**Background**

Plants with several halls and a yard between them move goods on hand-pulled trailers. Drivers are scarce at night, and the loads are too heavy to push safely. We want an autonomous tow robot that fetches a parked trailer, couples to it and delivers it without a driver. People will walk in the same aisles.

**Goals**

- Tow a 1,300 kg trailer on level ground at 0.9 m/s, for four hours on one charge.
- Pull up to 2,400 N on a dry floor, to start a trailer that stands in a rut.
- Take 600 kg over 5 % ramps and 200 kg over 10 % ramps, and refuse any ramp too steep for the load.
- Stop from full speed within 1.6 m on wet ground (friction 0.5), on every permitted slope.
- Couple and uncouple unattended, with the drawbar up to 12 mm off line.
- Stop for people ahead and behind, with a stop button within reach at each end.
- When dead, it can be pushed away by hand. One person can reach the electrics.

**Constraints**

- At most 900 mm wide, 1.0 m high and 1.9 m long with its coupling in any position. At most 350 kg, for the goods lift.
- Trailers have a drawbar eye to DIN 74054: bore 40 mm, ring 30 mm thick, centred 226 mm above the floor, with up to 25 kg of nose weight.
- 48 V system with 1,500 W of drive power. It charges by itself on the 1.2 kW wireless pads already in the floor.
- Works outdoors from -10 to +45 °C, IP65.
- 60 robots a year.
- The maker is a sheet-metal and welding shop with ordinary machine tools. No press tools or injection moulds can be made for this job.

---

**What the trailer asks of the tyres**

On level ground, at 1.5 % rolling resistance, the trailer and a robot of about 317 kg need 1,617 × 9.81 × 0.015 = 238 N. Ramps need more: 600 kg on 5 % takes about 585 N. The hard case is the 2,400 N start. It acts at 226 mm, the height of the eye, so it loads the rear of the robot and lifts its nose.

**Drive the rear, let the front roll**

I put two driven wheels at the rear and a swivel castor 580 mm ahead. The robot steers by the speed difference between the wheels, so it needs no steering gear. A single driven and steered front wheel would be simpler to control. It would carry 1,290 N at rest but only about 130 N at full pull, so it would spin. The rear tyres gain load exactly when they need it.

Each wheel has a 750 W, 48 V servo motor and a 100:1 right-angle reducer. Rated torque is 1.7 × 100 × 0.88 = 150 N m per wheel, or 1,460 N of pull on the 205 mm radius. The reducer's peak of 320 N m covers the 246 N m that 2,400 N needs. At 4,200 rpm the robot does 0.9 m/s.

The motors point forward inside the frame. In line with the axle, two motors with brakes and encoders are 342 mm long. Even at the 900 mm width limit the frame would be 424 mm inside, which leaves 41 mm for each gearbox.

**Keeping the nose down**

The full pull lifts the nose with 2,400 × 0.226 = 542 N m, and the drawbar's weight adds about 130. With the centre of mass an estimated 240 mm ahead of the axle, the robot holds it down with 317 × 9.81 × 0.24 = 746 N m.

That sum needs the 24 kg battery in the nose. Over the axle it would give up 131 N m, and the nose would lift. It also needs 39 kg of steel plates ahead of the battery, worth 300 N m. Stretching the nose by the 260 mm that the length limit leaves would gain only 61 N m from the battery. The ballast is six 20 mm plates, so a fitter handles under 7 kg at a time.

**Wheels on their own bearings**

The tyre's middle lies 123 mm outside the frame plate. At full pull each tyre carries about 1.6 kN and pulls with 1.2 kN, together 2.0 kN, so the overhang brings about 250 N m. I don't want that in the reducer. Each wheel shaft is 42CrMo4, 40 mm thick, in two taper roller bearings 101 mm apart over their outer faces. Their housing reaches into the rim and costs no width. A floating spline drives the shaft and takes up misalignment between the two sets of bearings.

The rim is sand-cast ductile iron with its tyre seat and hub turned. A rim rolled and welded from plate would need the same turning and would distort first. A keyless clamp rated at 920 N m holds it to the shaft. The solid tyre is bought on a steel band and pressed on. There is no suspension; three wheels stand firmly on an uneven floor.

**Catching the drawbar's eye**

A sideways clamp would need the eye placed accurately. I use an arm that dips under the eye, backs up until the eye meets a wall, and rises. A tow pin with a 6 mm tip enters the 40 mm bore, and its cone draws the eye in. The geometric limit is 17 mm off centre; I count on 15. A 12 mm bolt then slides over the ring with 2 mm of play.

The arm swings from 35° above level to 35° below, and tows at 26° below. Lifting the nose weight takes 245 N × 0.27 m = 66 N m. The greatest pull acts 64 mm below the pivot, so it twists the arm with 154 N m. A self-locking 3,000 N actuator on a lever of at least 65 mm gives 195 N m. The arm is laser-cut stainless, the catch block is milled and the pin is turned from stainless 420 and hardened where the eye bears. People walk here, so the arm keeps the 25 mm finger room of ISO 13854 from the frame. A hand needs 100 mm, though, and can be crushed against the hood as the arm rises, or between its lever and the rear plate as it dips. Before the robot is released to work among people, it must get pressure-sensitive edges that stop and reverse the arm, and they must be tested. It still has to be worked out where they fit without taking the finger room, how far they must yield before the arm stands, and how their signals get in, since all twelve sockets of the safety controller are taken. The arm also needs power to back off, and a safety stop cuts it, so a safe feed for that move must be worked out too.

**Stopping with only two braked tyres**

The trailer has no brakes, and its push takes load off my tyres; an estimated 1,370 N stays on them. On wet level ground, (0.5 × 1,370 N + 190 N of trailer drag) / 1,617 kg = 0.54 m/s², which stops the robot in 0.75 m. Downhill it gets worse. I therefore limit the trailer to 1,300 kg up to 2 %, 700 kg to 5 % and 250 kg to 10 %. A safety tilt sensor enforces this, and the load is judged from drive current at each start.

One safety scanner looks out through a slot in the nose. Two at the rear, one each side of the arm, cover what the arm hides from the other.

**Flat plate below, folded sheet above**

The frame is S235 plate, with 12 mm side plates bored for the drives. Tabs and slots locate the plates for welding, so the jig stays simple. A tube frame would still need thick bored plates at the axle.

A moulded hood is ruled out by the tooling. Five folded blanks of 1.5 mm stainless are welded instead. The hood weighs about 25 kg with its equipment, too much to lift off with leads attached, so it hinges at the rear, and two gas springs help it up and hold it open at 60°.

**One sealed box, plugged from below**

Drives, contactors, computer and safety controller sit on an aluminium deck under a vacuum-formed ABS cover. All 21 outside leads plug in under the deck, so none crosses the seal loosely. A finned sink and fan hang below, outside the seal. The hood's leads hang in a loop past the hinge.

**Building and servicing it**

The welded frame first gets coil, charger and rear scanners. The gear motors are lowered in, and the complete bearing hubs slide on from outside. Castor, arm, ballast, wheels, battery and electrics box follow, then skirt and hood. With the hood open, the battery lifts out once two bars and its plugs are off. Latching brake levers stick out through the frame's front opening; switches keep the drives' power off while a brake is released.

**Check against the brief**

- 1,300 kg at 0.9 m/s: met, 238 N needed against 1,460 N rated.
- 2,400 N pull: to be tested. It needs friction of about 0.75 with full nose weight or 0.88 with none, and 246 / (100 × 0.88) = 2.8 N m from motors rated at 1.7. If the tyres slip, a grippier tread must be found.
- Ramps: 700 kg on 5 % and 250 kg on 10 % by calculation; to be tested. The full trailer is refused above 2 %.
- Stopping: estimated 1.4 m of braking at worst, against 1.6 m. That leaves about 0.2 s for scanner, controller and drives to respond, and their times must be added up; to be tested wet.
- Four hours: 214 W of towing at an assumed 70 % efficiency and 145 W of electronics make about 450 W, so 2,900 Wh gives some six hours; to be tested.
- Coupling 12 mm off line: met on geometry; unattended coupling to be tested. Block and bolt lie open to dirt, so it must be tried with both fouled.
- People and stop buttons: a button on each slope, 0.6 m up and 0.4 m in from either side, met; scanner fields to be tested. Stopping for a hand at the arm: missed, until its edges are worked out and tested.
- Pushing by hand: brakes release, but the effort through 100:1 gearing is to be tested, and the hood must be opened first.
- One-person access: the hood's estimated 123 N m, less 2 × 250 N × 0.18 m from its springs, leaves about 30 N to lift at the nose; to be tested.
- Width 796 of 900 mm, height about 874 of 1,000 mm, length at most 1.64 of 1.9 m: met.
- Mass: 300 kg nominal, but the pieces sum to about 317 kg; within 350 kg, to be weighed.
- Drawbar eye: met, held at 226 mm, with a 33 mm pin in its 40 mm bore, 2 mm over its 30 mm ring, and 66 N m of nose weight on an arm good for 195.
- 48 V and 1,500 W: met, with 2 × 750 W.
- Pad charging: to be tested, since the coil hangs 103 mm above the floor; the buyer must say what gap the pads allow.
- IP65 and temperature: to be tested. Brakes, encoders and lamps are listed without an IP rating and need one, and the battery needs a heater or its maker's leave to charge below 0 °C.
- Volume and tooling: met, with no press tools or injection moulds; 120 rims and 60 covers a year suit sand casting and vacuum forming.

The thinnest margin is the nose: about 75 N m remains at full pull on the level, and 68 N m on a slope of 2 %. On a 10 % climb the robot's own weight takes 317 × 9.81 × 0.1 = 311 N of the tyres' pull, and the full 2,400 N would leave 2,089 N for the drawbar. With the centre of mass an estimated 0.31 m up, only 746 − 130 − 2,089 × 0.226 − 311 × 0.31 = 47 N m would then hold the nose down. The program so far caps the pull at 2,400 N everywhere; above 2 % the drives must be held to their rated 1,460 N. That leaves 1,149 N for the drawbar and 746 − 130 − 1,149 × 0.226 − 311 × 0.31 = 260 N m on the nose. It is enough for the ramps: 700 kg on 5 % takes the most, 1,017 × 9.81 × 0.065 = 648 N.

At full pull on 2 %, the nose would lift if the centre of mass lay 22 mm nearer the axle than estimated. That is too little to trust to estimates, so the centre of mass must be measured before the robot is released for ramps, or for more than 1,460 N anywhere. More ballast would raise the margin, at the expense of mass and, since it lies ahead of the castor, of the tyres' grip in wet stops. The model doesn't yet have the arm's pressure-sensitive edges.

design.py (build123d, millimetres) builds the pieces and their assembly, and ends with product, the parts list, where each made piece names the folder of its shop programs. Its other words: bodies: what moves as one, the first standing still; joins: how the copies of a body hold; joints: a tree, each at 0 in the pose drawn; stops: copies that meet at the end of a range; loops: pins that close a linkage; couples: gears, screws, belts and cables; followers: pushed along until they touch; rolls: how it runs on the floor; springs: their two ends; cables: drawn only; order: each copy with the way it comes from, and how far; show: about six seconds of the product at work; along: threaded on before the wire is fixed; carries: the load of its use; yearly: how many are made in a year; spec: the ratings, loads, sizes and flows of such a product; drives: what moves each axis; tools: tool points with their payload. Part 1 of 5:

FILE: design.py
"""Autonomous tow robot for 1,300 kg of trailer load on level ground: two driven wheels, a castor, a lifting coupling and a faceted hood.

The origin lies on the floor under the drive axle. The nose points to -y, and +x is the robot's left.
"""
import functools
import itertools
import math

from build123d import *


SIDES = (1, -1)  # left, right
UP, DOWN, LEFT, RIGHT, AHEAD, ASTERN = (0, 0, 1), (0, 0, -1), (1, 0, 0), (-1, 0, 0), (0, -1, 0), (0, 1, 0)
STANDING = (Align.CENTER, Align.CENTER, Align.MIN)
HANGING = (Align.CENTER, Align.CENTER, Align.MAX)

# ---- Standard fasteners, by thread size
PITCH = {3: 0.5, 4: 0.7, 5: 0.8, 6: 1, 8: 1.25, 10: 1.5, 12: 1.75, 16: 2}
TAP_DRILL = {3: 2.5, 4: 3.3, 5: 4.2, 6: 5, 8: 6.8, 10: 8.5, 12: 10.2}
CLEAR = {3: 3.4, 4: 4.5, 5: 5.5, 6: 6.6, 8: 9, 10: 11, 12: 13.5, 16: 17.5}
CAP_HEAD = {3: 5.5, 4: 7, 5: 8.5, 6: 10, 8: 13, 10: 16}  # ISO 4762
KEY_SIZE = {3: 2.5, 4: 3, 5: 4, 6: 5, 8: 6, 10: 8}
BUTTON_HEAD = {4: 7.6, 5: 9.5, 6: 10.5}  # ISO 7380
LOCK_NUT = {4: (7, 3.2, 5), 5: (8, 4.7, 6.2), 8: (13, 6.8, 9.2), 16: (24, 13, 16)}  # ISO 10511: flats, hexagon, height
SHOULDER = {8: (6, 11, 13, 5.5), 10: (8, 13, 16, 7)}  # ISO 7379: thread, its length, head, head's height
LEAD_IN, PIN_HOLE = 0.5, 10.1  # chamfer of a seat; reamed for a shoulder screw of 10
CLINCH_HOLE = 6.4  # self-clinching nut M5
CLIP_NUT_T, CLIP_NUT_W, CLIP_NUT_THROAT, CLIP_NUT_BARREL = 0.8, 14, 13, 4  # U-clip nut M5
SKIRT_WASHER = (15, 5.3, 1)  # ISO 7093 M5
PROXIMITY_D, PROXIMITY_PITCH, PROXIMITY_THREAD_L, PROXIMITY_L = 8, 1, 26, 30  # IEC 60947-5-2 inductive switch M8
POWER_PLUG, SIGNAL_PLUG = (23, 26, 60), (12, 15, 42)  # IEC 61076-2 round plugs M23 and M12: thread, diameter, length
COLLAR_H, PLUG_THREAD_L, PLUG_PITCH = 4, 10, 1  # of their sockets

# ---- Hood: corners of its inner skin
SKIN, SKIN_R = 1.5, 2
NOSE_X, NOSE_Y, CHIN_Z, WAIST_Z = 90, -940, 244, 471
SHOULDER_X, SHOULDER_Y = 384, -318
TAIL_Y, TAIL_Z = 210, 405
TAIL_NOTCH_W, TAIL_NOTCH_H = 130, 10  # leaves a finger room over the parked arm
ROOF_X, ROOF_REAR_Y, ROOF_Z = 190, 100, 687
ROOF_TOP = ROOF_Z + SKIN
NOTCH_W, NOTCH_TOP, NOTCH_R = 42, 350, 10
KEEPER_Z, REST_SCREW_X = 377, 23
STOP_UP_SLOPE, BUTTON_UP_SLOPE = 355, 622
STOP_UP_BACK, KEY_UP_BACK = 150, 215
PANEL_HOLE, STOP_DISC_D = 22.3, 90  # IEC 60947-5-1 operators
LAMP_Y, LAMP_Z, LAMP_DIP = -408, 621, 10  # the foot's middle on the cheek; degrees below level
LAMP_D, LAMP_L, LAMP_STALK, LENS_D, AMBER_H, RED_H = 63, 50, 48, 58, 3, 12
LAMP_FOOT, LAMP_SCREWS = (62, 42, 4), [(24, 13), (24, -13)]
LIGHT_Z, LIGHT_SIZE, LIGHT_SCREW_X = 446, (150, 26, 18), 84
RIB_X, RIB_T, SLOPE_RIB_X, SLOPE_RIB_H = 175.5, 4, 55, 18
HINGE_Y, HINGE_Z, HINGE_R, HOOD_OPEN = 195, 425, 12, 60
HINGE_BUSH_D, HINGE_PIN_L = 16, 20
HINGE_SHIM = 3  # picked on each side to centre the welded hood on the welded frame
# The gas springs run out against their damped inner stops and end the opening, 142 from the hinge: 100 N on the nose pull each with 340 N.
STRUT_LOW, STRUT_HIGH = (-195, 468), (89, 577)
STRUT_L, STRUT_END, STRUT_TUBE_L, STRUT_GLAND, STRUT_PISTON = 485, 20, 242, 12, 8
STRUT_SPACERS, STRUT_PINS = (12, 4), (25, 16)  # lower, upper
STRUT_X = RIB_X + RIB_T + 10
DOUBLER_W, DOUBLER_Y, DOUBLER_T = 240, (-308, 5), 6
BRACKET_T, BRACKET_R = 3, 4
REST_Z, BUFFER_Y, BUFFER_D, BUFFER_H = 362, -908, 20, 15

# ---- Lidar and mast
LIDAR_Y, LIDAR_D, LIDAR_BASE_H, LIDAR_WINDOW_H, LIDAR_CAP_H = -260, 100, 24, 44, 4
LIDAR_PLATE, LIDAR_PLATE_R, LIDAR_SCREW_PITCH = (96, 100, 12), 4, 72
LIDAR_PLUG, LIDAR_BOOT_L = (-68, 10), 16  # x, z
LIDAR_DOWEL_PITCH, LIDAR_DOWEL_HOLE, LIDAR_SINK = 70, 4.1, 14
GROMMET_Y, GROMMET_HOLE, GROMMET_BORES = -188, 20, [(5, 0, -3), (3, 4.5, 2), (3, -4.5, 2)]  # lidar, antennas
MAST_ANGLE, MAST_FROM, MAST_TO, MAST_FLANGE = 28, 95, 202, 30  # the uprights stand edge-on to the lidar
MAST_SCREWS, MAST_SCREW_OUT, MAST_SCREW_IN = (112, 184), 21, -18
TIE_HOLES, TIE_IN, LEAD_CLIP_AT = (32, 55, 78), 8, (140, 12)
GUARD_SIZE, GUARD_R, GUARD_Y, GUARD_Z, GUARD_TILT = (234, 278), 42, -205, 808, 4
ANTENNA_X, ANTENNA_Y, ANTENNA_TOE = 89, 35, 10  # on the guard
ANTENNA_STUD_L, ANTENNA_PLUG_H, ANTENNA_PLUG_L = 12, 6, 20
ANTENNA_ROWS = [(0, -37, 68, 20), (8, -35, 57, 18), (18, -33, 39, 13.5), (32, -31, 20, 10), (48, -30, 7, 8.5), (57, -28, -1, 7), (62, -24, -6, 4.5),
                (64, -19, -11, 2)]  # z, front, rear, half width

# ---- Skirt: corners of its inner skin
BOW_X, BOW_Y, BOW_LOW, BOW_TOP = 82, -935, 103, 355
APEX_X, APEX_Y, APEX_Z = 379, -317, 470
KEEL = (219, -475, 117)
HIP_Z, SEAM = 187, 0.6
ARCH_FOOT, ARCH_CORNER, ARCH_R, SKIRT_END = (-214, 212), (-190, 419), 170, (150, 460)
SLOT_LOW, SLOT_HIGH, SLOT_END = 189, 249, -550
BUMPER_SCREW_Z = 125
# Skirt and frame are welded apart, so only the bumper's screw locates the skirt. The latch's screws have 2 of play all round, and the nuts at the
# sides slide on slots: 6 fore and aft, 2 up and down.
LATCH_HOLE, SKIRT_SLOT = 8, (17, 9)
LATCH_Z, LATCH_SCREWS = 326, (-22, -58)
LATCH_PIVOT_H, BAIL_H, BAIL_BACK, BAIL_REACH, BAIL_W, BAIL_D = 13, 9.5, 13, 32, 36, 4
LEVER_W, LEVER_L, LEVER_H = 24, 83, 21

# ---- Frame
AXLE_Z = 205
FRAME_X, FRAME_T = 160, 12
FRAME_OUT = FRAME_X + FRAME_T
FRONT_Y, FRONT_LOW, FRONT_TOP = -330, 148, 440
REAR_Y, REAR_TOP, FRAME_TOP = 175, 400, 460
FLOOR_Z, FLOOR_T, FLOOR_R, FLOOR_KINK_Y = 125, 10, 16, -190
FLOOR_TOP = FLOOR_Z + FLOOR_T
DRAIN = (140, 145)
STRIP_SIZE, STRIP_T, STRIP_SCREW_Z, STRIP_PITCH, STRIP_SCREWS = (340, 56), 2, 156, 40, 7
SERVICE_SLOT, SERVICE_Z = (280, 28), 181
MOUTH_W, MOUTH_Z = 260, 290  # the front plate is open from here up
ACCESS_D, SIDE_WINDOW, SIDE_WINDOW_AT = 24, (290, 90), (-55, 358)
PLATE_T = 8
TAB_L, TAB_H, TAB_PLAY = 40, 8, 0.4  # the plates locate each other for welding
FRONT_TABS, REAR_TABS, FLOOR_TABS, BEAM_TAB = (250, 390), (190, 350), (-120, 100), 250
BEAM_X, BEAM_T, BEAM_HIGH, BEAM_TOP, BEAM_RISE = 60, 10, 255, 285, (-690, -735)
NOSE_T, NOSE_R, NOSE_W, NOSE_LEG = 6, 7, 150, 45
NOSE_TOP = REST_Z - BUFFER_H + 1  # the shut latch squeezes the buffer by 1
# The battery and these plates lie in the nose, so the robot's weight holds it down with 750 N m. The drawbar's 25 kg lift it with 130 N m, and the
# greatest pull, 2,400 N at a height of 226, with 540.
WEIGHT_Y, WEIGHT_HALF, WEIGHT_T, WEIGHTS = (-872, -716), (103, 178), 20, 6  # front, rear
WEIGHT_SCREWS, LEDGE_EDGE = [(85, -850), (135, -745)], 18  # on each side
WEIGHT_SCREW_L, WEIGHT_NOTCH = 140, (20, 36)  # both allow for a stack of rolled, coated plates that is 117 to 129 high
LEDGE_Z = NOSE_TOP - NOSE_T
WEIGHT_Z = LEDGE_Z + BEAM_T
LUG_H, LUG_BASE, LUG_R = 150, 83, 13
GAP_W, GAP_Z = 114, 180  # the rear plate is open from here up, for the actuator, the arm's ears and two leads
FENDER_Y, FENDER_Z, FENDER_SCREW_Z, FENDER_EDGE, FLANK_SCREWS = (-234, 130), (422, 455), 433, 20, (40, 110)
FENDER_SCREWS = (FENDER_Y[0] + FENDER_EDGE, sum(FENDER_Y) / 2, FENDER_Y[1] - FENDER_EDGE)
OUTRIGGER_Y, OUTRIGGER_Z, OUTRIGGER_SCREW_Y, OUTRIGGER_EDGE = (-300, -242), (205, 418), -280, 9
OUTRIGGER_SCREWS = (OUTRIGGER_Z[0] + OUTRIGGER_EDGE, OUTRIGGER_Z[1] - OUTRIGGER_EDGE)
WING_W = APEX_X - CLIP_NUT_T - FRAME_OUT

# ---- Castor and safety scanners
CASTOR_Y, CASTOR_H, CASTOR_TRAIL, CASTOR_D, CASTOR_W = -580, 205, 55, 160, 50
CASTOR_PLATE, CASTOR_HOLES, CASTOR_RACE, FORK_GAP, FORK_T = (140, 110, 5), (105, 80), 86, 62, 4
PAD_SIZE = (160, 130)
SCANNER_Y, SCANNER_W, SCANNER_LOW, SCANNER_OPTIC_H, SCANNER_CASE_H = -828, 112, 165, 85, 66
SCANNER_SCREWS = [(x, z) for x in (-22, 22) for z in (263, 277)]
STAY_T, STAY_R, STAY_W, STAY_LOW, STAY_TOP, STAY_TAB, STAY_SCREWS = 3, 4, 70, 105, 342, 140, [(-22, 330), (22, 330)]
STAY_Y = SCANNER_Y + SCANNER_W / 2
# A rear scanner on each side of the arm sees what the arm hides from the other. The left one stands, and scans at the height of the drawbar's eye;
# the right one hangs, and scans at 160.
REAR_SCANNER_X, REAR_SCANNER_Z, REAR_SCANNER_W, REAR_OPTIC_H, REAR_CASE_H = 124, (178, 208), 80, 40, 56  # the middles of the cases
REAR_SCANNER_SCREWS = [(x * 22, z * 16) for x in SIDES for z in SIDES]

# ---- Wheels; z runs outward along the axle, from the tyre's middle
TRACK, TYRE_D, TYRE_W = 590, 410, 200
TYRE_CROWN, BAND_D, BAND_BORE = 4, 287, 279.5
TYRE_GRIP = 0.18  # the steel band is sold 0.5 under the rim's seat, and is drawn nearly as it sits, stretched
TREAD_PITCHES, TREAD_HALF, TREAD_DEEP, GROOVE_W, SIDEWALL_RING, MOULD_SEAM_W = 36, 72, 4, 5, 354, 1
RIM_SEAT, RIM_BORE, RIM_LIP, RIM_HALF, LIP_T = 280, 262, 290, 97, 6
RELIEF_D, RELIEF_W = 278, 16  # between seat and lip
DISC_Z, DISC_FACE, DISC_FLAT, DISC_SINK, DISC_BLEND, DISC_STEP = 7, 33, 212, 2, 20, 1  # the flat is turned; blend and barrel stay as cast
WEB_Z, WEB_R, BOSS_D, BACK_BORE, POCKET_DRAFT = 19, 8, 100, 266, 2  # the back of the rim
CLAMP_D, CLAMP_L, CLAMP_SCREWS = 65, 20, 11  # locking assembly 40 x 65

# ---- Wheel bearings; z runs outward along the axle, from the robot's middle
SHAFT_D, COLLAR_D, NECK_D, SHAFT_THREAD_PITCH = 40, 50, 27.5, 1.5
SHAFT_FROM, SPLINE_TO, STUB_TO, SHAFT_TO = 100, 140, 161, 336
BEARING_OD, BEARING_T, CUP_W = 68, 19, 14.5  # taper roller bearing 32008
INNER_CUP, OUTER_CUP = 195, 258
SEAL_OD, SEAL_W, SEAL_Z = 72, 8, 281
HOUSING_D, HOUSING_BORE, HOUSING_TO, FLANGE_D, FLANGE_T = 86, 60, 290, 124, 14
SPIGOT_D, SPIGOT_L, DRIVE_PCD, DRIVE_SCREWS = 80, 6, 104, 8
SPLINE_D, SPLINE_MODULE, SPLINE_TEETH, SPLINE_ANGLE, SPLINE_SHIFT = 34.5, 2.5, 12, 20, 0.8  # tips and flanks of the spline JIS D 2001, 35 x 12 x 2.5
SPLINE_PLAY, SPLINE_BORE = 0.2, 30  # greased; it floats in the reducer, and takes up the offset between the two pairs of bearings
HUB_Z = TRACK / 2 + DISC_Z

# ---- Drive units
REDUCER_W, REDUCER_L, REDUCER_NECK, RATIO = 120, 118, 130, 100
REDUCER_SCREWS = [(x * 48, y * 48) for x in SIDES for y in SIDES]
MOTOR_W, MOTOR_L, MOTOR_SPIGOT, MOTOR_PCD, MOTOR_SHAFT = 80, 105, 70, 90, 19
BRAKE_D, BRAKE_L, BRAKE_PCD, BRAKE_BORE = 87, 42, 72, 14
RELEASE_Z, RELEASE_H, RELEASE_REACH, RELEASE_SWING, RELEASE_ROD = -33, 110, 82, 10, 8  # the brake's hand lever
SWITCH_H, SWITCH_GAP, SWITCH_EAR_Y, SWITCH_EAR_T = 80, 1, 14, 4  # a switch looks at its rod, which moves 14 aside when the lever is lifted
ENCODER_D, ENCODER_L, ENCODER_BORE, ENCODER_SCREWS = 50, 24, 10, 62

# ---- Coupling; u runs along the arm from its pivot, v square to it
# The arm stands parked, as drawn. It is lowered and backed under the drawbar's eye until the block's wall meets it. As it rises, the pin's cone gathers
# the eye from 15 mm on any side, and the bolt shuts over the eye's front. The left rear scanner sees the eye all the way to the wall.
# Over its whole swing the arm stays 25 from the rear plate, the pivot brackets and the hood, which is a finger's room by ISO 13854.
PIVOT_Y, PIVOT_Z, ARM_RAISED = 245, 290, 35
ARM_SWING, ARM_TOWING = 70, 61  # degrees below the parked place; in towing the eye lies 226 high
CHEEK_X = 65  # inner faces of the pivot brackets
PIVOT_D, BUSH_D, BUSH_L, TUBE_D, TUBE_L = 20, 26, 20, 36, 2 * CHEEK_X - 7
CRANK_X, CRANK_EYE, CRANK_EYE_R, CRANK_END = 13, (-26, -82), 16, 250  # the cranks end short of the tow pin's nut and the sensor's
TONGUE_V, TONGUE_FROM, TONGUE_TO, TONGUE_W, TONGUE_NECK_W, TONGUE_TAPER = 26, -16, 430, 100, 54, (130, 215)
TONGUE_ROOT_W, TONGUE_FLARE = 78, (45, 75)  # narrow where it passes between the brackets
TONGUE_TOP = TONGUE_V + PLATE_T
BLOCK_U, BLOCK_SIZE, CATCH_FLOOR, CATCH_R = 205, (113, 40, 66), 10, 8
WALL_U, WALL_LEAN = 251.5, 17  # the wall leans away from the eye, so that the sinking arm comes free of it
CATCH_U, EYE_BAR = 267, 30  # where the front of a drawbar eye DIN 74054 (bore 40, ring 30 thick) lies
TOW_U, TOW_D, TOW_H, TOW_BELLY, TOW_FOOT, TOW_TIP = 296, 33, 48, (21, 24), 23, 6  # undercut against the arm's lean in towing; the bolt leaves the eye 2 mm
TOW_SEAT, TOW_ROOT_R, TOW_THREAD, TOW_THREAD_L, TOW_STUD_L = 17, 1, 16, 26, 38  # the thread runs out without a groove, and a taper leads to the seat
TOW_KEY, TOW_KEY_DEPTH, TOW_KEY_DRILL = 6, 6, (6.2, 8)  # a hexagon key in the stud's end holds the pin while its nut is turned
BLOCK_SCREWS, BLOCK_SCREW_DEPTH = (215, 233), 14
BOLT_D, BOLT_V, BOLT_L, BOLT_THREAD_L, BOLT_TRAVEL, FORK_U, FORK_L, FORK_W = 12, 82, 89, 16, 50, 154, 40, 20
FORK_SHANK, FORK_PIN_L, FORK_CLIP_W, FORK_CLIP_T = 18, 23, 7, 0.6  # with the pin unclipped and drawn by hand, the bolt slides back without power
BOLT_HOLE, BOLT_BUSH_D, BOLT_BUSH_L = 12.2, 18, 20
SENSOR_X, SENSOR_SUNK = 12, 1.5  # the eye bears on the floor within 4 of the middle; the sensor lies beside that, under its ring
LOCK_EAR_R, LOCK_IN, LOCK_MOTOR, LOCK_LEAD = 12, 108, 25, 32  # the bolt's actuator
LOCK_EYE = (FORK_U - BOLT_TRAVEL - LOCK_IN, BOLT_V)  # on the bolt's axis, so that it pushes straight
SPRING_BAR, SPRING_BAR_D, SPRING_TOP = (100, 8), 16, (195, 378)
SPRING_X, SPRING_D, SPRING_WIRE, SPRING_COILS = CHEEK_X + FRAME_T + 11, 20, 2, 28
ACTUATOR_PIN, ACTUATOR_IN, ACTUATOR_EYE_W = (-44, FLOOR_TOP + LUG_H), 225, 24  # the pin lies above the reducers

# ---- Battery and electrics
BATTERY_SIZE, BATTERY_Y, BATTERY_PLAY = (370, 300, 180), -555, 2
TERMINAL_Y, TERMINAL_Z = -435, {"minus": 345, "plus": 383, "can": 420}  # on the battery's left end
TRAY_T, TRAY_LIP, TRAY_FRONT_W = 5, 30, 350
BATTERY_Z = BEAM_TOP + TRAY_T
PILLAR_D, PILLAR_PITCH, PILLAR_THREAD_L = 16, 150, 18
PILLAR_X = (BATTERY_SIZE[0] + PILLAR_D) / 2 + BATTERY_PLAY
BAR_W, BAR_END, BAR_PAD_T, BAR_PAD_SQUEEZED = 40, 12, 6, 4
PILLAR_L = BATTERY_SIZE[2] + BAR_PAD_SQUEEZED
BAR_Y, BAR_SCREW_DEPTH, MOUNT_X, MOUNT_H = (-237, 72), 15, 125, 15
DECK_W, DECK_Y, DECK_T = 322, (-398, 156), 6  # leaves the bars' screws free, so the shut box lifts off once its plugs are drawn
DECK_L, DECK_MIDDLE = DECK_Y[1] - DECK_Y[0], sum(DECK_Y) / 2
DECK_Z = FRAME_TOP + PLATE_T + MOUNT_H
DECK_TOP = DECK_Z + DECK_T
COVER_RIM, COVER_H, COVER_T, COVER_DRAFT, COVER_R, COVER_CORNER = 18.5, 81, 3.1, 3, 5, 14  # rim and radii on the inner side; a sheet of 5 thins to this
GASKET_W, GASKET_T, GASKET_SQUEEZED, COVER_SCREW_IN, COVER_SCREW_PITCH = 16, 3, 2, 5, 120
SLEEVE_BORE, SLEEVE_D, SLEEVE_FLANGE, SLEEVE_FLANGE_T = 4.3, 6, 9, 1  # the cover's screws clamp these on the deck, so the plastic bears only the gasket's push
SLEEVE_L = GASKET_SQUEEZED + COVER_T
COVER_SCREWS = [*[(side * (DECK_W / 2 - COVER_SCREW_IN), DECK_MIDDLE + k * COVER_SCREW_PITCH) for side in SIDES for k in range(-2, 3)],
                *[(k * COVER_SCREW_PITCH, DECK_MIDDLE + side * (DECK_L / 2 - COVER_SCREW_IN)) for side in SIDES for k in range(-1, 2)]]
FAN_W, FAN_T, FAN_PITCH, FAN_BORE, FAN_HUB, FAN_BLADES = 120, 25, 105, 115.6, 42, 7
GRILLE_T, GRILLE_WIRE, GRILLE_PITCH, GRILLE_RINGS = 2, 1.6, 6.5, 6
# In the fan's air the sink passes 8 W a kelvin, so 110 W in the box warm the deck by less than 20 K
SINK_Y, SINK_L, SINK_H, SINK_BASE, SINK_FINS, FIN_T, FIN_RIB_T, FIN_THREAD_L = -85, 250, 40, 7, 15, (3.6, 2.4), 8, 12  # fins at root and tip
FIN_PITCH = FAN_PITCH / 8
SINK_SCREWS = [(side * k * FIN_PITCH, y) for side in SIDES for k in (2.5, 6.5) for y in (-100, 0, 100)]
POWER_PORT, SIGNAL_PORT, PORT_PITCH, PORT_L = 20, 16, 1.5, 8  # the sockets' threads in the deck
PORT_FRONT, PORT_MIDDLE, PORT_REAR, PORT_STEP = -292, -106, 124, 28
POWER_PORTS = {"left motor": (80, PORT_FRONT), "right motor": (-80, PORT_FRONT), "plus": (40, PORT_FRONT), "minus": (-40, PORT_FRONT), "charger": (-126, -362)}
SIGNAL_PORTS = {"left encoder": (120, PORT_FRONT), "right encoder": (-120, PORT_FRONT), "can": (0, PORT_FRONT), "scanner": (110, -355),
                "left release": (112, PORT_MIDDLE), "right release": (-112, PORT_MIDDLE),
                **{name: ((k - 4.5) * PORT_STEP, PORT_REAR)
                   for k, name in enumerate(("right scanner", "ethernet", "hood", "stops", "actuator", "sensor", "lock", "fan", "left scanner", "sounder"))}}
PORTS = POWER_PORTS | SIGNAL_PORTS
VENT_AT, VENT_BORE, VENT_CAP_D, VENT_CAP_H = (60, BAR_Y[1]), 8, 20, 3  # the box breathes through a membrane; the rear bar keeps spray off it
VENT_SLOT, MEMBRANE_T = (4, 1.5), 0.5
EAR, EAR_T, SOCKET_H = 12, 3, 6  # mounting ears and sockets of the cased units
DRIVE_SIZE, DRIVE_AT = (70, 96, 26), [(side * 96, -165) for side in SIDES]
CONVERTER_SIZE, CONVERTER_AT = (96, 64, 30), (-72, -62)
SAFETY_SIZE, SAFETY_AT = (96, 45, 40), (72, -72)
COMPUTER_SIZE, COMPUTER_AT = (96, 72, 38), (-72, 16)
TILT_SIZE, TILT_AT = (40, 36, 14), (-72, 80)
STUD_D, STUD_SEAT, STUD_FREE, STUD_BOSS, STUD_NUT = 8, 54, 16, 18, (13, 17.9, 8)  # no power stud takes more than 5 of link and lugs, under its nut DIN 6923
LINK_PITCH, LINK_W, LINK_T = 50, 18, 3  # copper links between neighbouring studs
PALM_W, PALM_T, PALM_L, STUD_HOLE, BARRELS = 15, 2, 9.5, 8.4, {10: (6.8, 14, 25), 25: (9, 16, 30)}  # cable lugs; by mm2: the barrel's diameter, start and mouth
CONTACTOR_Y, CONTACTOR_STUD_Y, CONTACTOR_D, CONTACTOR_H = -140, 12, 44, 52
CONTACTOR_AT = [(side * LINK_PITCH / 2, CONTACTOR_Y) for side in SIDES]
BUSBAR_Y, BUSBAR_T = {"plus": CONTACTOR_Y - CONTACTOR_STUD_Y - LINK_PITCH, "minus": -248}, 4
BUSBAR_STUDS = {"left": (LINK_PITCH / 2, 0), "middle": (0, 0), "right": (-LINK_PITCH / 2, 0)}
FUSE_BOX_SIZE, FUSE_BOX_AT = (40, 36, 14), [(side * 84, -256) for side in SIDES]
ISOLATOR_AT, ISOLATOR_W, ISOLATOR_NECK, ISOLATOR_HOLE, ISOLATOR_STUDS = (-80, -338), 60, 44, 50, {"out": (40, 14), "in": (40, -14)}
FUSE_PITCH = 50
FUSE_AT = (ISOLATOR_AT[0] + ISOLATOR_STUDS["in"][0] + LINK_PITCH + FUSE_PITCH / 2, ISOLATOR_AT[1] + ISOLATOR_STUDS["in"][1])
FUSE_STUDS = {"in": (FUSE_PITCH / 2, 0), "out": (-FUSE_PITCH / 2, 0)}
CONTACTOR_STUDS = {"front": (0, -CONTACTOR_STUD_Y), "rear": (0, CONTACTOR_STUD_Y)}
BOARD_SIZE, BOARD_T, BOARD_AT, BOARD_HOLES, STANDOFF_H = (130, 90), 1.6, (70, 6), [(x, y) for x in (-60, 0, 60) for y in (-40, 40)], 10
BOARD_R, BOARD_PLUG_H, STANDOFF_STUD = 3, 10, 5
BOARD_PLUGS = {"supply": (-44, -38), "computer": (-28, -38), "safety": (-14, -38), "can": (30, -38),
               "actuator": (-44, 38), "hood": (-19, 38), "sensor": (12, 38), "lock": (31, 38), "sounder": (48, 38),
               "right drive": (-52, 2), "left drive": (-36, 2), "fan": (46, 22)}
CHARGER_SIZE, CHARGER_AT = (96, 84, 34), (0, -125)
COIL_D, COIL_H, COIL_Y, COIL_SCREWS, COIL_LEAD = 250, 22, 10, (130, 150), (32, -50)
JUNCTION_SIZE, JUNCTION_AT = (110, 46, 24), (0, -30)
ROUTER_SIZE, ROUTER_AT = (80, 64, 24), (0, -125)
CLIP_H, LEAD_CLIP_H, SILL_CLIP_H, BEAM_CLIPS_Y, BEAM_CLIP_Z, CLIPS_UP_BACK = 7, 4.5, 10, (-420, -680), 262, (40, 135)
SOUNDER_AT, SOUNDER_D, SOUNDER_SCREWS = (PORTS["sounder"][0], 320), 48, 62


# ======== Places that follow from the sizes

def at(point, way=UP, x_dir=None):
    """A place with its z along way."""
    return Location(Plane(point, x_dir=x_dir, z_dir=way))


def turned_about(centre, point, angle):
    """A point (y, z), given from the centre, after a turn about +x."""
    c, s = math.cos(math.radians(angle)), math.sin(math.radians(angle))
    return centre[0] + point[0] * c - point[1] * s, centre[1] + point[0] * s + point[1] * c


def on_arm(u, v):
    return turned_about((PIVOT_Y, PIVOT_Z), (u, v), ARM_RAISED)


def between(a, b, x=0):
    """A place at a (y, z) with its x toward b and its z to the left."""
    return at((x, *a), LEFT, (0, b[0] - a[0], b[1] - a[1]))


def axle(side, z=0):
    return at((side * z, 0, AXLE_Z), (side, 0, 0), AHEAD)


def motor_place(side):
    """The motor's front face; its shaft points aft into the reducer and its plugs up."""
    return at((side * (FRAME_X - REDUCER_L / 2), -REDUCER_NECK, AXLE_Z), ASTERN, UP)


def lamp_place(side):
    """On the cheek's outer skin, x forward."""
    nose = Vector(NOSE_X, NOSE_Y, WAIST_Z)
    n = (Vector(SHOULDER_X, SHOULDER_Y, WAIST_Z) - nose).cross(Vector(ROOF_X, SHOULDER_Y, ROOF_Z) - nose).normalized()
    x = NOSE_X + (SKIN - n.Y * (LAMP_Y - NOSE_Y) - n.Z * (LAMP_Z - WAIST_Z)) / n.X
    n = Vector(side * n.X, n.Y, n.Z)
    return at((side * x, LAMP_Y, LAMP_Z), n, LAMP_AIM - n * n.dot(LAMP_AIM))


def mast_point(along, out, z=None, side=1, below=0):
    """Along an upright from the lidar's axis and outward of it; without z, that far below the guard."""
    s, c = math.sin(math.radians(MAST_ANGLE)), math.cos(math.radians(MAST_ANGLE))
    y, tilt = LIDAR_Y + along * c - out * s, math.radians(GUARD_TILT)
    return Vector(side * (along * s + out * c), y, GUARD_Z - (y - GUARD_Y) * math.tan(tilt) - below / math.cos(tilt) if z is None else z)


def ear_holes(size):
    """The four screws of a cased unit, from its middle."""
    return [(x * (size[0] + EAR) / 2, y * (size[1] / 2 - 8)) for x in SIDES for y in SIDES]


def sockets(size, count, row=0):
    """A row of sockets across a cased unit's top."""
    return [((k - (count - 1) / 2) * (size[0] - 8) / count, row * (size[1] / 2 - 10), size[2]) for k in range(count)]


def screws_of(place, size):
    return [place * Pos(x, y, EAR_T) for x, y in ear_holes(size)]


def plug_of(port):
    return POWER_PLUG if port in POWER_PORTS else SIGNAL_PLUG


LAMP_AIM = Vector(0, *turned_about((0, 0), (-1, 0), LAMP_DIP))
SLOPE = at((0, NOSE_Y, WAIST_Z), (0, WAIST_Z - ROOF_Z, SHOULDER_Y - NOSE_Y), LEFT) * Pos(0, 0, SKIN)
BACK = at((0, TAIL_Y, WAIST_Z), (0, ROOF_Z - WAIST_Z, TAIL_Y - ROOF_REAR_Y), RIGHT) * Pos(0, 0, SKIN)
STOP_PLACES = [SLOPE * Pos(0, STOP_UP_SLOPE), BACK * Pos(0, STOP_UP_BACK)]
BUTTON_PLACE, KEY_PLACE = SLOPE * Pos(0, BUTTON_UP_SLOPE), BACK * Pos(0, KEY_UP_BACK)
LIGHT_PLACE = at((0, TAIL_Y + SKIN, LIGHT_Z), ASTERN, RIGHT)
LAMP_TILT = math.degrees(math.asin(lamp_place(1).z_axis.direction.dot(LAMP_AIM)))
GUARD = Pos(0, GUARD_Y, GUARD_Z) * Rot(-GUARD_TILT, 0, 0)
GUARD_SCREWS = [(GUARD.inverse() * Pos(mast_point(along, MAST_SCREW_IN, side=side))).position for side in SIDES for along in MAST_SCREWS]
FOOT_SCREWS = [mast_point(along, MAST_SCREW_OUT, ROOF_TOP, side) for side in SIDES for along in MAST_SCREWS]
ANTENNA_PLACES = [GUARD * Pos(side * ANTENNA_X, ANTENNA_Y, BRACKET_T) * Rot(0, 0, side * ANTENNA_TOE) for side in SIDES]
LIDAR_SCREWS = [(x * LIDAR_SCREW_PITCH / 2, y * LIDAR_SCREW_PITCH / 2) for x in SIDES for y in SIDES]
LIDAR_PLACE = Pos(0, LIDAR_Y, ROOF_TOP + LIDAR_PLATE[2])
LATCH = at((0, BOW_Y - SKIN, LATCH_Z), AHEAD, UP)
CASTOR = Pos(0, CASTOR_Y, CASTOR_H)
DRIVE_HOLES = [turned_about((0, 0), (DRIVE_PCD / 2, 0), (k + 0.5) * 360 / DRIVE_SCREWS) for k in range(DRIVE_SCREWS)]
MOTOR_HOLES = [turned_about((0, 0), (MOTOR_PCD / 2, 0), 45 + 90 * k) for k in range(4)]
BRAKE_HOLES = [turned_about((0, 0), (BRAKE_PCD / 2, 0), 60 + 120 * k) for k in range(3)]
ARM = at((0, PIVOT_Y, PIVOT_Z), (0, *turned_about((0, 0), (0, 1), ARM_RAISED)), (0, *turned_about((0, 0), (1, 0), ARM_RAISED)))  # x is u, z is v
ARM_SIDE = between((PIVOT_Y, PIVOT_Z), on_arm(1, 0))  # x is u, y is v
LOCK_PIN, FORK_PIN = on_arm(*LOCK_EYE), on_arm(FORK_U, BOLT_V)
LOCK, LOCK_OUT = between(LOCK_PIN, FORK_PIN), math.dist(LOCK_PIN, FORK_PIN)
CRANK_PIN = on_arm(*CRANK_EYE)
ACTUATOR = between(ACTUATOR_PIN, CRANK_PIN)
ACTUATOR_OUT = math.dist(ACTUATOR_PIN, CRANK_PIN)
SPRING_L = math.dist(SPRING_TOP, on_arm(*SPRING_BAR))
COIL_HOLES = [(x * COIL_SCREWS[0] / 2, y * COIL_SCREWS[1] / 2) for x in SIDES for y in SIDES]
DRIVES = [Pos(x, y, DECK_TOP) for x, y in DRIVE_AT]
CONVERTER, SAFETY, COMPUTER, TILT = (Pos(x, y, DECK_TOP) for x, y in (CONVERTER_AT, SAFETY_AT, COMPUTER_AT, TILT_AT))
FUSE_BOXES = [Pos(x, y, DECK_TOP) * Rot(0, 0, turn) for (x, y), turn in zip(FUSE_BOX_AT, (0, 180))]
SINK = at((0, SINK_Y, DECK_Z), DOWN, LEFT)
FAN = SINK * Pos(0, 0, SINK_H)
FAN_HOLES = [(x * FAN_PITCH / 2, y * FAN_PITCH / 2) for x in SIDES for y in SIDES]
PORT_PLACES = {name: at((x, y, DECK_Z), DOWN) for name, (x, y) in PORTS.items()}
BATTERY = Pos(0, BATTERY_Y, BATTERY_Z)
TERMINALS = {name: at((BATTERY_SIZE[0] / 2, TERMINAL_Y - BATTERY_Y, z - BATTERY_Z), LEFT) for name, z in TERMINAL_Z.items()}  # on the battery
PILLARS = [(x * PILLAR_X, y * PILLAR_PITCH / 2) for x in SIDES for y in SIDES]
WEIGHT_HOLES = [(side * x, y) for side in SIDES for x, y in WEIGHT_SCREWS]
MOTOR_SOCKET, BRAKE_SOCKET = (at((MOTOR_W / 2, 0, z), LEFT) for z in (-40, -80))  # on the motor
ENCODER_SOCKET = at((ENCODER_D / 2 - 1, 0, -ENCODER_L / 2), LEFT)
RELEASE_SWITCH = at((SWITCH_H, RELEASE_ROD / 2 + SWITCH_GAP, RELEASE_Z), (0, -1, 0))  # on the brake; the switch's face
REAR_SCANNERS = [at((side * REAR_SCANNER_X, REAR_Y, z), AHEAD, (-side, 0, 0)) for side, z in zip(SIDES, REAR_SCANNER_Z)]  # on their backs
CHARGER = Pos(*CHARGER_AT, FLOOR_TOP) * Rot(0, 0, 90)
JUNCTION, ROUTER = (at((x, y, ROOF_Z - DOUBLER_T), DOWN, LEFT) for x, y in (JUNCTION_AT, ROUTER_AT))
SOUNDER = at((SOUNDER_AT[0], REAR_Y, SOUNDER_AT[1]), ASTERN, UP)
CONTACTOR_HOLES, FUSE_HOLES, BUSBAR_HOLES = [(0, 29), (0, -29)], [(40, 0), (-40, 0)], [(41, 0), (-41, 0)]
ISOLATOR_HOLES = [(x * 24, y * 24) for x in SIDES for y in SIDES]
DECK_SCREWS = [*(s for place in DRIVES for s in screws_of(place, DRIVE_SIZE)), *screws_of(CONVERTER, CONVERTER_SIZE), *screws_of(SAFETY, SAFETY_SIZE),
               *screws_of(COMPUTER, COMPUTER_SIZE), *screws_of(TILT, TILT_SIZE), *(s for place in FUSE_BOXES for s in screws_of(place, FUSE_BOX_SIZE)),
               *(Pos(x + dx, y + dy, DECK_TOP + EAR_T)
                 for (x, y), holes in [*((c, CONTACTOR_HOLES) for c in CONTACTOR_AT), (FUSE_AT, FUSE_HOLES), (ISOLATOR_AT, ISOLATOR_HOLES),
                                       *(((0, y), BUSBAR_HOLES) for y in BUSBAR_Y.values())] for dx, dy in holes)]
STUDS = {f"{unit} {name}": Vector(x + dx, y + dy, DECK_TOP + STUD_SEAT)
         for unit, (x, y), studs in [("fuse", FUSE_AT, FUSE_STUDS), ("isolator", ISOLATOR_AT, ISOLATOR_STUDS), ("second", CONTACTOR_AT[0], CONTACTOR_STUDS),
                                     ("first", CONTACTOR_AT[1], CONTACTOR_STUDS), *((pole, (0, y), BUSBAR_STUDS) for pole, y in BUSBAR_Y.items())]
         for name, (dx, dy) in studs.items()}  # "first" and "second" are the contactors
LINKS = [("fuse out", "isolator in"), ("first rear", "second rear"), ("second front", "plus left")]
ROOF_SCREWS = [*screws_of(JUNCTION, JUNCTION_SIZE), *screws_of(ROUTER, ROUTER_SIZE)]
BEAM_CLIPS = [at((BEAM_X, y, BEAM_CLIP_Z), RIGHT, AHEAD) for y in BEAM_CLIPS_Y]
LEAD_CLIPS = [at(mast_point(*LEAD_CLIP_AT, ROOF_TOP + BRACKET_T, side), UP, mast_point(1, 0, 0, side) - mast_point(0, 0, 0, side)) for side in SIDES]
ANTENNA_PLUGS = [place * at((0, 0, -ANTENNA_STUD_L), DOWN, (side * 0.2, 1, 0)) for side, place in zip(SIDES, ANTENNA_PLACES)]
HOOD_CLIPS = [BACK * Pos(-PORTS[name][0], up, -SKIN) * Rot(180, 0, 90) for name in ("ethernet", "hood", "stops") for up in CLIPS_UP_BACK]
STANDOFFS = [(BOARD_AT[0] + x, BOARD_AT[1] + y) for x, y in BOARD_HOLES]
MOUNTS = [(side * MOUNT_X, y) for y in BAR_Y for side in SIDES]


# ======== Features that many pieces share

def holes(places, d, depth=None):
    with Locations(*places):
        Hole(d / 2, depth)


def blind_threads(places, size, depth):
    """Tapped to that depth, and drilled three pitches deeper."""
    holes(places, size, depth)
    holes(places, TAP_DRILL[size], depth + 3 * PITCH[size])


def half_section(points):
    """The sketch of a round piece from its (diameter, z) corners."""
    with BuildSketch(Plane.XZ) as section:
        Polygon(*[(d / 2, z) for d, z in points], align=None)
    return section.sketch


def bent_strip(plane, points, t, r):
    """The section of a bent sheet from the corners of its middle line, with inside radius r."""
    with BuildSketch(plane) as section:
        with BuildLine():
            FilletPolyline(*points, radius=r + t / 2)
        trace(line_width=t)
    return section.sketch


def folded(facets, t, r, cut=None):
    """A sheet folded along the edges that its facets share. Each facet runs anticlockwise, seen from the side that the thickness lies on."""
    facets = [[Vector(p) for p in facet] for facet in facets]
    normals = [sum((a.cross(b) for a, b in zip(f, f[1:] + f[:1])), Vector()).normalized() for f in facets]
    faces = [Face(Wire.make_polygon(f)) for f in facets]
    folds = []
    for i, j in itertools.combinations(range(len(facets)), 2):
        for a, b in zip(facets[i], facets[i][1:] + facets[i][:1]):
            if a in facets[j] and b in facets[j]:
                along, angle = (b - a).normalized(), normals[i].get_angle(normals[j])
                inward = {i: normals[i].cross(along), j: along.cross(normals[j])}
                convex = inward[j].dot(normals[i]) < 0
                setback = (r if convex else r + t) * math.tan(math.radians(angle / 2))
                for k in (i, j):
                    faces[k] = faces[k].split(Plane(a + inward[k] * setback, z_dir=inward[k]))
                folds.append((i, j, a, along, inward, setback, angle, convex))
    faces = [(face - cut if cut else face).faces() for face in faces]
    with BuildPart() as sheet:
        for parts, normal in zip(faces, normals):
            extrude(parts, amount=t, dir=normal)
        for i, j, a, along, inward, setback, angle, convex in folds:
            spans = [[sorted((Vector(v) - a).dot(along) for v in edge.vertices()) for face in faces[k] for edge in face.edges()
                      if all(abs((Vector(v) - a).dot(inward[k]) - setback) < 1e-4 for v in edge.vertices())] for k in (i, j)]
            start, n = a + inward[i] * setback, normals[i]
            for one, other in itertools.product(*spans):
                low, high = max(one[0], other[0]), min(one[1], other[1])
                if high > low:
                    p, q = start + along * low, start + along * high
                    axis = Axis(start - n * r, along) if convex else Axis(start + n * (r + t), -along)
                    revolve(Face(Wire.make_polygon([p, q, q + n * t, p + n * t])), axis, angle)
    return sheet.part


def other_hand(part):
    with BuildPart() as mirrored:
        mirror(part, Plane.YZ)
    return mirrored.part


def cased(size, rows=()):
    """A sealed case on a flat base with two ears, with rows of sockets on top."""
    with BuildPart() as case:
        with BuildSketch():
            RectangleRounded(size[0] + 2 * EAR, size[1], 3)
        extrude(amount=EAR_T)
        with BuildSketch():
            RectangleRounded(size[0], size[1] - 2, 4)
        extrude(amount=size[2])
        holes(ear_holes(size), CLEAR[4])
        with Locations(*[point for row in rows for point in row]):
            Cylinder(5.5, SOCKET_H, align=STANDING)
    return case.part


def round_socket(place, plug):
    """The collar and the thread that a round plug is screwed to."""
    with Locations(place):
        Cylinder(plug[1] / 2, COLLAR_H, align=STANDING)
        Cylinder(plug[0] / 2, COLLAR_H + PLUG_THREAD_L, align=STANDING)


def spline_section(play=0):
    """Involute teeth, that much thicker and twice that much higher than the shaft's."""
    angle, pitch_d = math.radians(SPLINE_ANGLE), SPLINE_MODULE * SPLINE_TEETH
    root, tip = pitch_d / 2 + (SPLINE_SHIFT - 1.25) * SPLINE_MODULE, SPLINE_D / 2 + 2 * play
    thick = SPLINE_MODULE * (math.pi / 2 + 2 * SPLINE_SHIFT * math.tan(angle)) + play

    def flank(r, side):
        roll = math.acos(min(pitch_d / 2 * math.cos(angle) / r, 1))
        return turned_about((0, 0), (r, 0), side * math.degrees(thick / pitch_d + math.tan(angle) - angle - math.tan(roll) + roll))

    with BuildSketch() as tooth:
        with BuildLine():
            for side in SIDES:
                ThreePointArc(*[flank(r, side) for r in (root, (root + tip) / 2, tip)])
            ThreePointArc(flank(tip, 1), (tip, 0), flank(tip, -1))
            Line(flank(root, 1), flank(root, -1))
        make_face()
    with BuildSketch() as section:
        Circle(root)
        with PolarLocations(0, SPLINE_TEETH):
            add(tooth.sketch)
    return section.sketch

# ======== Hood: five blanks of stainless sheet, folded, TIG-welded at their open corners and ground flush

def make_hood_spine():
    """Nose, front slope, roof, rear slope and tail in one strip."""
    stations = [(NOSE_X, NOSE_Y, CHIN_Z), (NOSE_X, NOSE_Y, WAIST_Z), (ROOF_X, SHOULDER_Y, ROOF_Z), (ROOF_X, ROOF_REAR_Y, ROOF_Z), (SHOULDER_X, TAIL_Y, WAIST_Z),
                (SHOULDER_X, TAIL_Y, TAIL_Z)]
    with BuildPart() as spine:
        add(folded([[(-a[0], *a[1:]), a, b, (-b[0], *b[1:])] for a, b in zip(stations, stations[1:])], SKIN, SKIN_R))
        with BuildSketch(Plane.XZ.offset(-NOSE_Y)) as notch:  # for the latch
            half = NOTCH_W / 2
            Polygon((-2 * half, CHIN_Z - 5), (2 * half, CHIN_Z - 5), (2 * half, CHIN_Z), (half, CHIN_Z), (half, NOTCH_TOP), (-half, NOTCH_TOP), (-half, CHIN_Z),
                    (-2 * half, CHIN_Z), align=None)
            fillet(notch.vertices().filter_by(lambda v: abs(abs(v.X) - half) < 0.01), NOTCH_R)
        extrude(amount=2 * SKIN, both=True, mode=Mode.SUBTRACT)
        with BuildSketch(Plane.XZ.offset(-TAIL_Y)):
            with Locations((0, TAIL_Z)):
                SlotOverall(TAIL_NOTCH_W, 2 * TAIL_NOTCH_H)
        extrude(amount=2 * SKIN, both=True, mode=Mode.SUBTRACT)
        holes([at((x, NOSE_Y, KEEPER_Z), AHEAD) for x in (-REST_SCREW_X, 0, REST_SCREW_X)], CLEAR[4], 5)
        holes([*STOP_PLACES, BUTTON_PLACE, KEY_PLACE], PANEL_HOLE, 5)
        holes([*FOOT_SCREWS, *[(x, LIDAR_Y + y, ROOF_Z) for x, y in LIDAR_SCREWS]], CLEAR[5], 5)
        holes([(0, GROMMET_Y, ROOF_Z)], GROMMET_HOLE, 5)
        holes([LIGHT_PLACE * Pos(side * LIGHT_SCREW_X, 0) for side in SIDES], CLEAR[4], 5)
        holes([LIGHT_PLACE], 9, 5)
    return spine.part


def make_hood_cheek_left():
    chin, nose, shoulder = (NOSE_X, NOSE_Y, CHIN_Z), (NOSE_X, NOSE_Y, WAIST_Z), (SHOULDER_X, SHOULDER_Y, WAIST_Z)
    with BuildPart() as cheek:
        add(folded([[nose, shoulder, (ROOF_X, SHOULDER_Y, ROOF_Z)], [chin, shoulder, nose]], SKIN, SKIN_R))
        holes([lamp_place(1) * Pos(x, y) for x, y in LAMP_SCREWS], CLEAR[4], 5)
        holes([lamp_place(1)], 9, 5)  # the lamp's lead
    return cheek.part


def make_hood_cheek_right():
    return other_hand(make_hood_cheek_left())


def make_hood_flank_left():
    shoulder, tail = (SHOULDER_X, SHOULDER_Y, WAIST_Z), (SHOULDER_X, TAIL_Y, WAIST_Z)
    with BuildPart() as flank:
        add(folded([[shoulder, tail, (ROOF_X, ROOF_REAR_Y, ROOF_Z), (ROOF_X, SHOULDER_Y, ROOF_Z)], [shoulder, (SHOULDER_X, TAIL_Y, TAIL_Z), tail]], SKIN,
                   SKIN_R))
    return flank.part


def make_hood_flank_right():
    return other_hand(make_hood_flank_left())


def make_hood_rib():
    """Stiffens the roof, and carries the hinge screw and the gas spring"""
    with BuildPart() as rib:
        with BuildSketch() as outline:
            Polygon((HINGE_Y - HINGE_R, TAIL_Z), (TAIL_Y, TAIL_Z), (TAIL_Y, WAIST_Z), (ROOF_REAR_Y, ROOF_Z), (DOUBLER_Y[0], ROOF_Z), (DOUBLER_Y[0], ROOF_Z - 18),
                    (STRUT_HIGH[0] - 60, ROOF_Z - 45), (STRUT_HIGH[0] - 18, STRUT_HIGH[1] - 8), (HINGE_Y - 30, HINGE_Z + 35), (HINGE_Y - 30, HINGE_Z - 4),
                    align=None)
            fillet(outline.vertices(), 5)
        extrude(amount=RIB_T)
        holes([(HINGE_Y, HINGE_Z), STRUT_HIGH], 8.2)
    return rib.part


def make_slope_rib():
    """Two run from the nose to the roof doubler, and take a fist on the stop button or a hand that leans on the slope"""
    step, under = DOUBLER_Y[0], ROOF_Z - DOUBLER_T
    with BuildPart() as rib:
        with BuildSketch() as outline:
            Polygon((NOSE_Y, WAIST_Z - SLOPE_RIB_H), (SHOULDER_Y, ROOF_Z - SLOPE_RIB_H), (step + 30, ROOF_Z - SLOPE_RIB_H), (step + 30, under), (step, under),
                    (step, ROOF_Z),
                    (SHOULDER_Y, ROOF_Z), (NOSE_Y, WAIST_Z), align=None)
            fillet(outline.vertices().filter_by_position(Axis.X, NOSE_Y, SHOULDER_Y), 5)
        extrude(amount=RIB_T)
    return rib.part


def make_roof_doubler():
    """Under the roof: takes the screws of lidar, mast, router and junction box"""
    with BuildPart() as doubler:
        with BuildSketch():
            with Locations((0, sum(DOUBLER_Y) / 2)):
                RectangleRounded(DOUBLER_W, DOUBLER_Y[1] - DOUBLER_Y[0], 12)
        extrude(amount=DOUBLER_T)
        holes([(x, LIDAR_Y + y) for x, y in LIDAR_SCREWS], CLEAR[5])
        holes([(0, GROMMET_Y)], GROMMET_HOLE + 10)
        holes([(p.X, p.Y) for p in FOOT_SCREWS], 5)
        holes([(s.position.X, s.position.Y) for s in ROOF_SCREWS], 4)
    return doubler.part


def make_hood_rest():
    """Angle inside the nose that lands on the rubber buffer; its slots set how hard the latch draws"""
    mid = BRACKET_T / 2
    with BuildPart() as rest:
        extrude(bent_strip(Plane.YZ, [(mid, 28), (mid, mid), (BUFFER_Y - NOSE_Y + 14, mid)], BRACKET_T, BRACKET_T), amount=REST_SCREW_X + 10, both=True)
        with BuildSketch(Plane.XZ):
            with Locations(*[(x, KEEPER_Z - REST_Z) for x in (-REST_SCREW_X, 0, REST_SCREW_X)]):
                SlotCenterToCenter(3, CLEAR[4], rotation=90)
        extrude(amount=2 * BRACKET_T, both=True, mode=Mode.SUBTRACT)
    return rest.part


# ======== Lidar plate and mast

def make_lidar_plate():
    with BuildPart() as plate:
        with BuildSketch():
            RectangleRounded(*LIDAR_PLATE[:2], LIDAR_PLATE_R)
        extrude(amount=LIDAR_PLATE[2])
        holes(LIDAR_SCREWS, 5)
        with Locations(at((0, 0, 0), DOWN)):  # the lidar's central screw
            CounterSinkHole(CLEAR[6] / 2, LIDAR_SINK / 2, counter_sink_angle=90)
        holes([(side * LIDAR_DOWEL_PITCH / 2, 0) for side in SIDES], LIDAR_DOWEL_HOLE)  # for the lidar's two pins
    return plate.part


def make_mast_upright_left():
    foot = [mast_point(along, out, ROOF_TOP) for along, out in ((MAST_FROM, 0), (MAST_FROM, MAST_FLANGE), (MAST_TO, MAST_FLANGE), (MAST_TO, 0))]
    top = [mast_point(along, out, below=BRACKET_T)
           for along, out in ((MAST_FROM, 0), (MAST_TO, 0), (MAST_TO - 6, 3 - MAST_FLANGE), (MAST_FROM + 6, 3 - MAST_FLANGE))]
    outward = foot[1] - foot[0]
    with BuildPart() as upright:
        add(folded([foot, [foot[0], foot[3], top[1], top[0]], top], BRACKET_T, BRACKET_T))
        holes(FOOT_SCREWS[:2], CLEAR[5], 5)
        holes([GUARD * Pos(p) for p in GUARD_SCREWS[:2]], CLEAR[5], 5)
        holes([at(mast_point(MAST_TO - TIE_IN, 0, ROOF_TOP + z), outward) for z in TIE_HOLES], 4.5, 5)  # for cable ties
    return upright.part


def make_mast_upright_right():
    return other_hand(make_mast_upright_left())


def make_guard_plate():
    """Keeps rain and knocks off the lidar, and is the antennas' ground plane."""
    with BuildPart() as guard:
        with BuildSketch():
            RectangleRounded(*GUARD_SIZE, GUARD_R)
        extrude(amount=BRACKET_T)
        holes(GUARD_SCREWS, CLEAR[5])
        holes([(side * ANTENNA_X, ANTENNA_Y) for side in SIDES], 12.5)
    return guard.part


# ======== Skirt: six blanks of stainless sheet, TIG-welded into one

def make_skirt_front_left():
    bow, apex = (BOW_X, BOW_Y, BOW_LOW), (APEX_X - SEAM / 2, APEX_Y - SEAM, APEX_Z)
    with BuildPart() as slot:  # the scanner looks out through it
        with BuildSketch(Plane.YZ):
            with Locations((BOW_Y, (SLOT_LOW + SLOT_HIGH) / 2)):
                SlotOverall(2 * (SLOT_END - BOW_Y), SLOT_HIGH - SLOT_LOW)
        extrude(amount=APEX_X)
    with BuildPart() as front:
        add(folded([[bow, apex, (BOW_X, BOW_Y, BOW_TOP)], [bow, (KEEL[0] - SEAM / 2, KEEL[1] - SEAM, KEEL[2]), apex]], SKIN, SKIN_R, slot.part))
    return front.part


def make_skirt_front_right():
    return other_hand(make_skirt_front_left())


def skirt_screws():
    """(y, z) on each side: one into the outrigger, two behind the hood into the fender."""
    return [(OUTRIGGER_SCREW_Y, OUTRIGGER_SCREWS[0]), *[(y, FENDER_SCREW_Z) for y in FLANK_SCREWS]]


def make_skirt_rear_left():
    apex, hip = (APEX_X, APEX_Y, APEX_Z), (APEX_X, APEX_Y, HIP_Z)
    with BuildPart() as rear:
        add(folded([[KEEL, hip, apex], [hip, (APEX_X, *ARCH_FOOT), (APEX_X, SKIRT_END[0], ARCH_FOOT[1]), (APEX_X, *SKIRT_END), apex]], SKIN, SKIN_R))
        with BuildSketch(Plane.YZ.offset(APEX_X)) as arch:
            Polygon(ARCH_FOOT, (ARCH_FOOT[0], HIP_Z), (TAIL_Y, HIP_Z), (TAIL_Y, ARCH_CORNER[1]), ARCH_CORNER, align=None)
            fillet(arch.vertices().sort_by_distance((*ARCH_CORNER, 0))[0], ARCH_R)
        extrude(amount=2 * SKIN, both=True, mode=Mode.SUBTRACT)
        holes([at((APEX_X, y, z), LEFT) for y, z in skirt_screws()], CLEAR[5] + 0.5, 5)
    return rear.part


def make_skirt_rear_right():
    return other_hand(make_skirt_rear_left())


def make_bumper_band():
    with BuildPart() as band:
        with BuildSketch():
            with Locations((0, (BOW_LOW + SLOT_LOW) / 2)):
                Rectangle(2 * BOW_X, SLOT_LOW - BOW_LOW)
        extrude(amount=SKIN)
        holes([(0, BUMPER_SCREW_Z)], CLEAR[5] + 0.5)
    return band.part


def make_latch_panel():
    with BuildPart() as panel:
        with BuildSketch():
            with Locations((0, (SLOT_HIGH + BOW_TOP) / 2)):
                Rectangle(2 * BOW_X, BOW_TOP - SLOT_HIGH)
        extrude(amount=SKIN)
        holes([(0, LATCH_Z + z) for z in LATCH_SCREWS], LATCH_HOLE)
    return panel.part


def channel(plane, back, tips):
    """A U that spans from the frame to the skirt, with its web's outer face at back."""
    half, web = (WING_W - BRACKET_T) / 2, back - BRACKET_T / 2
    return bent_strip(plane, [(-half, tips), (-half, web), (half, web), (half, tips)], BRACKET_T, BRACKET_R)


def wing_fixings(inner, outer):
    """Holes for clinch nuts toward the frame, and slots for clip nuts toward the skirt; both are (y, z)."""
    holes([at((-WING_W / 2, y, z), LEFT) for y, z in inner], CLINCH_HOLE, 2 * BRACKET_T)
    with BuildSketch(Plane.YZ.offset(WING_W / 2), mode=Mode.PRIVATE) as slots:
        with Locations(*outer):
            RectangleRounded(*SKIRT_SLOT, 2.5)
    extrude(slots.sketch, amount=-BRACKET_T, mode=Mode.SUBTRACT)


def make_fender():
    """Over the tyre: keeps spray off the electrics and carries the skirt. Turned end for end it serves on the right"""
    with BuildPart() as fender:
        extrude(channel(Plane.XZ.offset(-FENDER_Y[1]), FENDER_Z[1], FENDER_Z[0]), amount=FENDER_Y[1] - FENDER_Y[0], dir=AHEAD)
        wing_fixings([(y, FENDER_SCREW_Z) for y in FENDER_SCREWS], [(end, FENDER_SCREW_Z) for y in FLANK_SCREWS for end in (y, sum(FENDER_Y) - y)])
    return fender.part


def make_outrigger():
    """Ahead of the tyre: splash wall, and the skirt's lower fixing. Upside down it serves on the right"""
    screws = [(OUTRIGGER_SCREW_Y, z) for z in OUTRIGGER_SCREWS]
    with BuildPart() as outrigger:
        extrude(channel(Plane.XY.offset(OUTRIGGER_Z[0]), OUTRIGGER_Y[1], OUTRIGGER_Y[0]), amount=OUTRIGGER_Z[1] - OUTRIGGER_Z[0], dir=UP)
        wing_fixings(screws, screws)
    return outrigger.part


# ======== Frame: laser-cut plate, MAG-welded

def make_side_plate():
    """Drawn in (y, z)"""
    with BuildPart() as plate:
        with BuildSketch():
            Polygon((FRONT_Y, FRONT_LOW), (FRONT_Y + FRAME_T, FRONT_LOW), (FLOOR_KINK_Y, FLOOR_Z), (REAR_Y, FLOOR_Z), (REAR_Y, HINGE_Z + HINGE_R),
                    (REAR_Y - 25, FRAME_TOP), (FRONT_Y, FRAME_TOP), align=None)
            SlotCenterPoint((REAR_Y, HINGE_Z), (HINGE_Y, HINGE_Z), 2 * HINGE_R)  # ear for the hood's hinge
            SlotCenterPoint((STRUT_LOW[0], FRAME_TOP), STRUT_LOW, 28)  # ear for the gas spring
            with Locations(*[(FRONT_Y, z) for z in FRONT_TABS], *[(REAR_Y, z) for z in REAR_TABS]):
                Rectangle(2 * FRAME_T, TAB_L + TAB_PLAY, mode=Mode.SUBTRACT)
            with Locations(*[(y, FLOOR_Z) for y in FLOOR_TABS]):
                Rectangle(TAB_L + TAB_PLAY, 2 * FLOOR_T, mode=Mode.SUBTRACT)
            with Locations(SIDE_WINDOW_AT):  # gives a hand the motor's plugs and the actuator's pin
                RectangleRounded(*SIDE_WINDOW, 30, mode=Mode.SUBTRACT)
        extrude(amount=FRAME_T)
        holes([(0, AXLE_Z)], SPIGOT_D)  # H7: centres reducer and bearing housing
        chamfer(plate.edges().filter_by(GeomType.CIRCLE).filter_by(lambda e: abs(e.radius - SPIGOT_D / 2) < 0.01), LEAD_IN)
        holes([(y, AXLE_Z + z) for y, z in DRIVE_HOLES], CLEAR[8])
        holes([(y, AXLE_Z + z) for y, z in REDUCER_SCREWS], CLEAR[6])
        holes([(HINGE_Y, HINGE_Z)], HINGE_BUSH_D)  # H7 for the bush
        holes([STRUT_LOW], 8)
        holes([ACTUATOR_PIN], ACCESS_D)  # for reamer and driver
        holes([*[(y, FENDER_SCREW_Z) for y in FENDER_SCREWS], *[(OUTRIGGER_SCREW_Y, z) for z in OUTRIGGER_SCREWS]], CLEAR[5])
        blind_threads([at((y, FRAME_TOP, FRAME_T / 2), (0, 1, 0)) for y in BAR_Y], 6, BAR_SCREW_DEPTH)
    return plate.part


def strip_screws():
    return [(k - (STRIP_SCREWS - 1) / 2) * STRIP_PITCH for k in range(STRIP_SCREWS)]
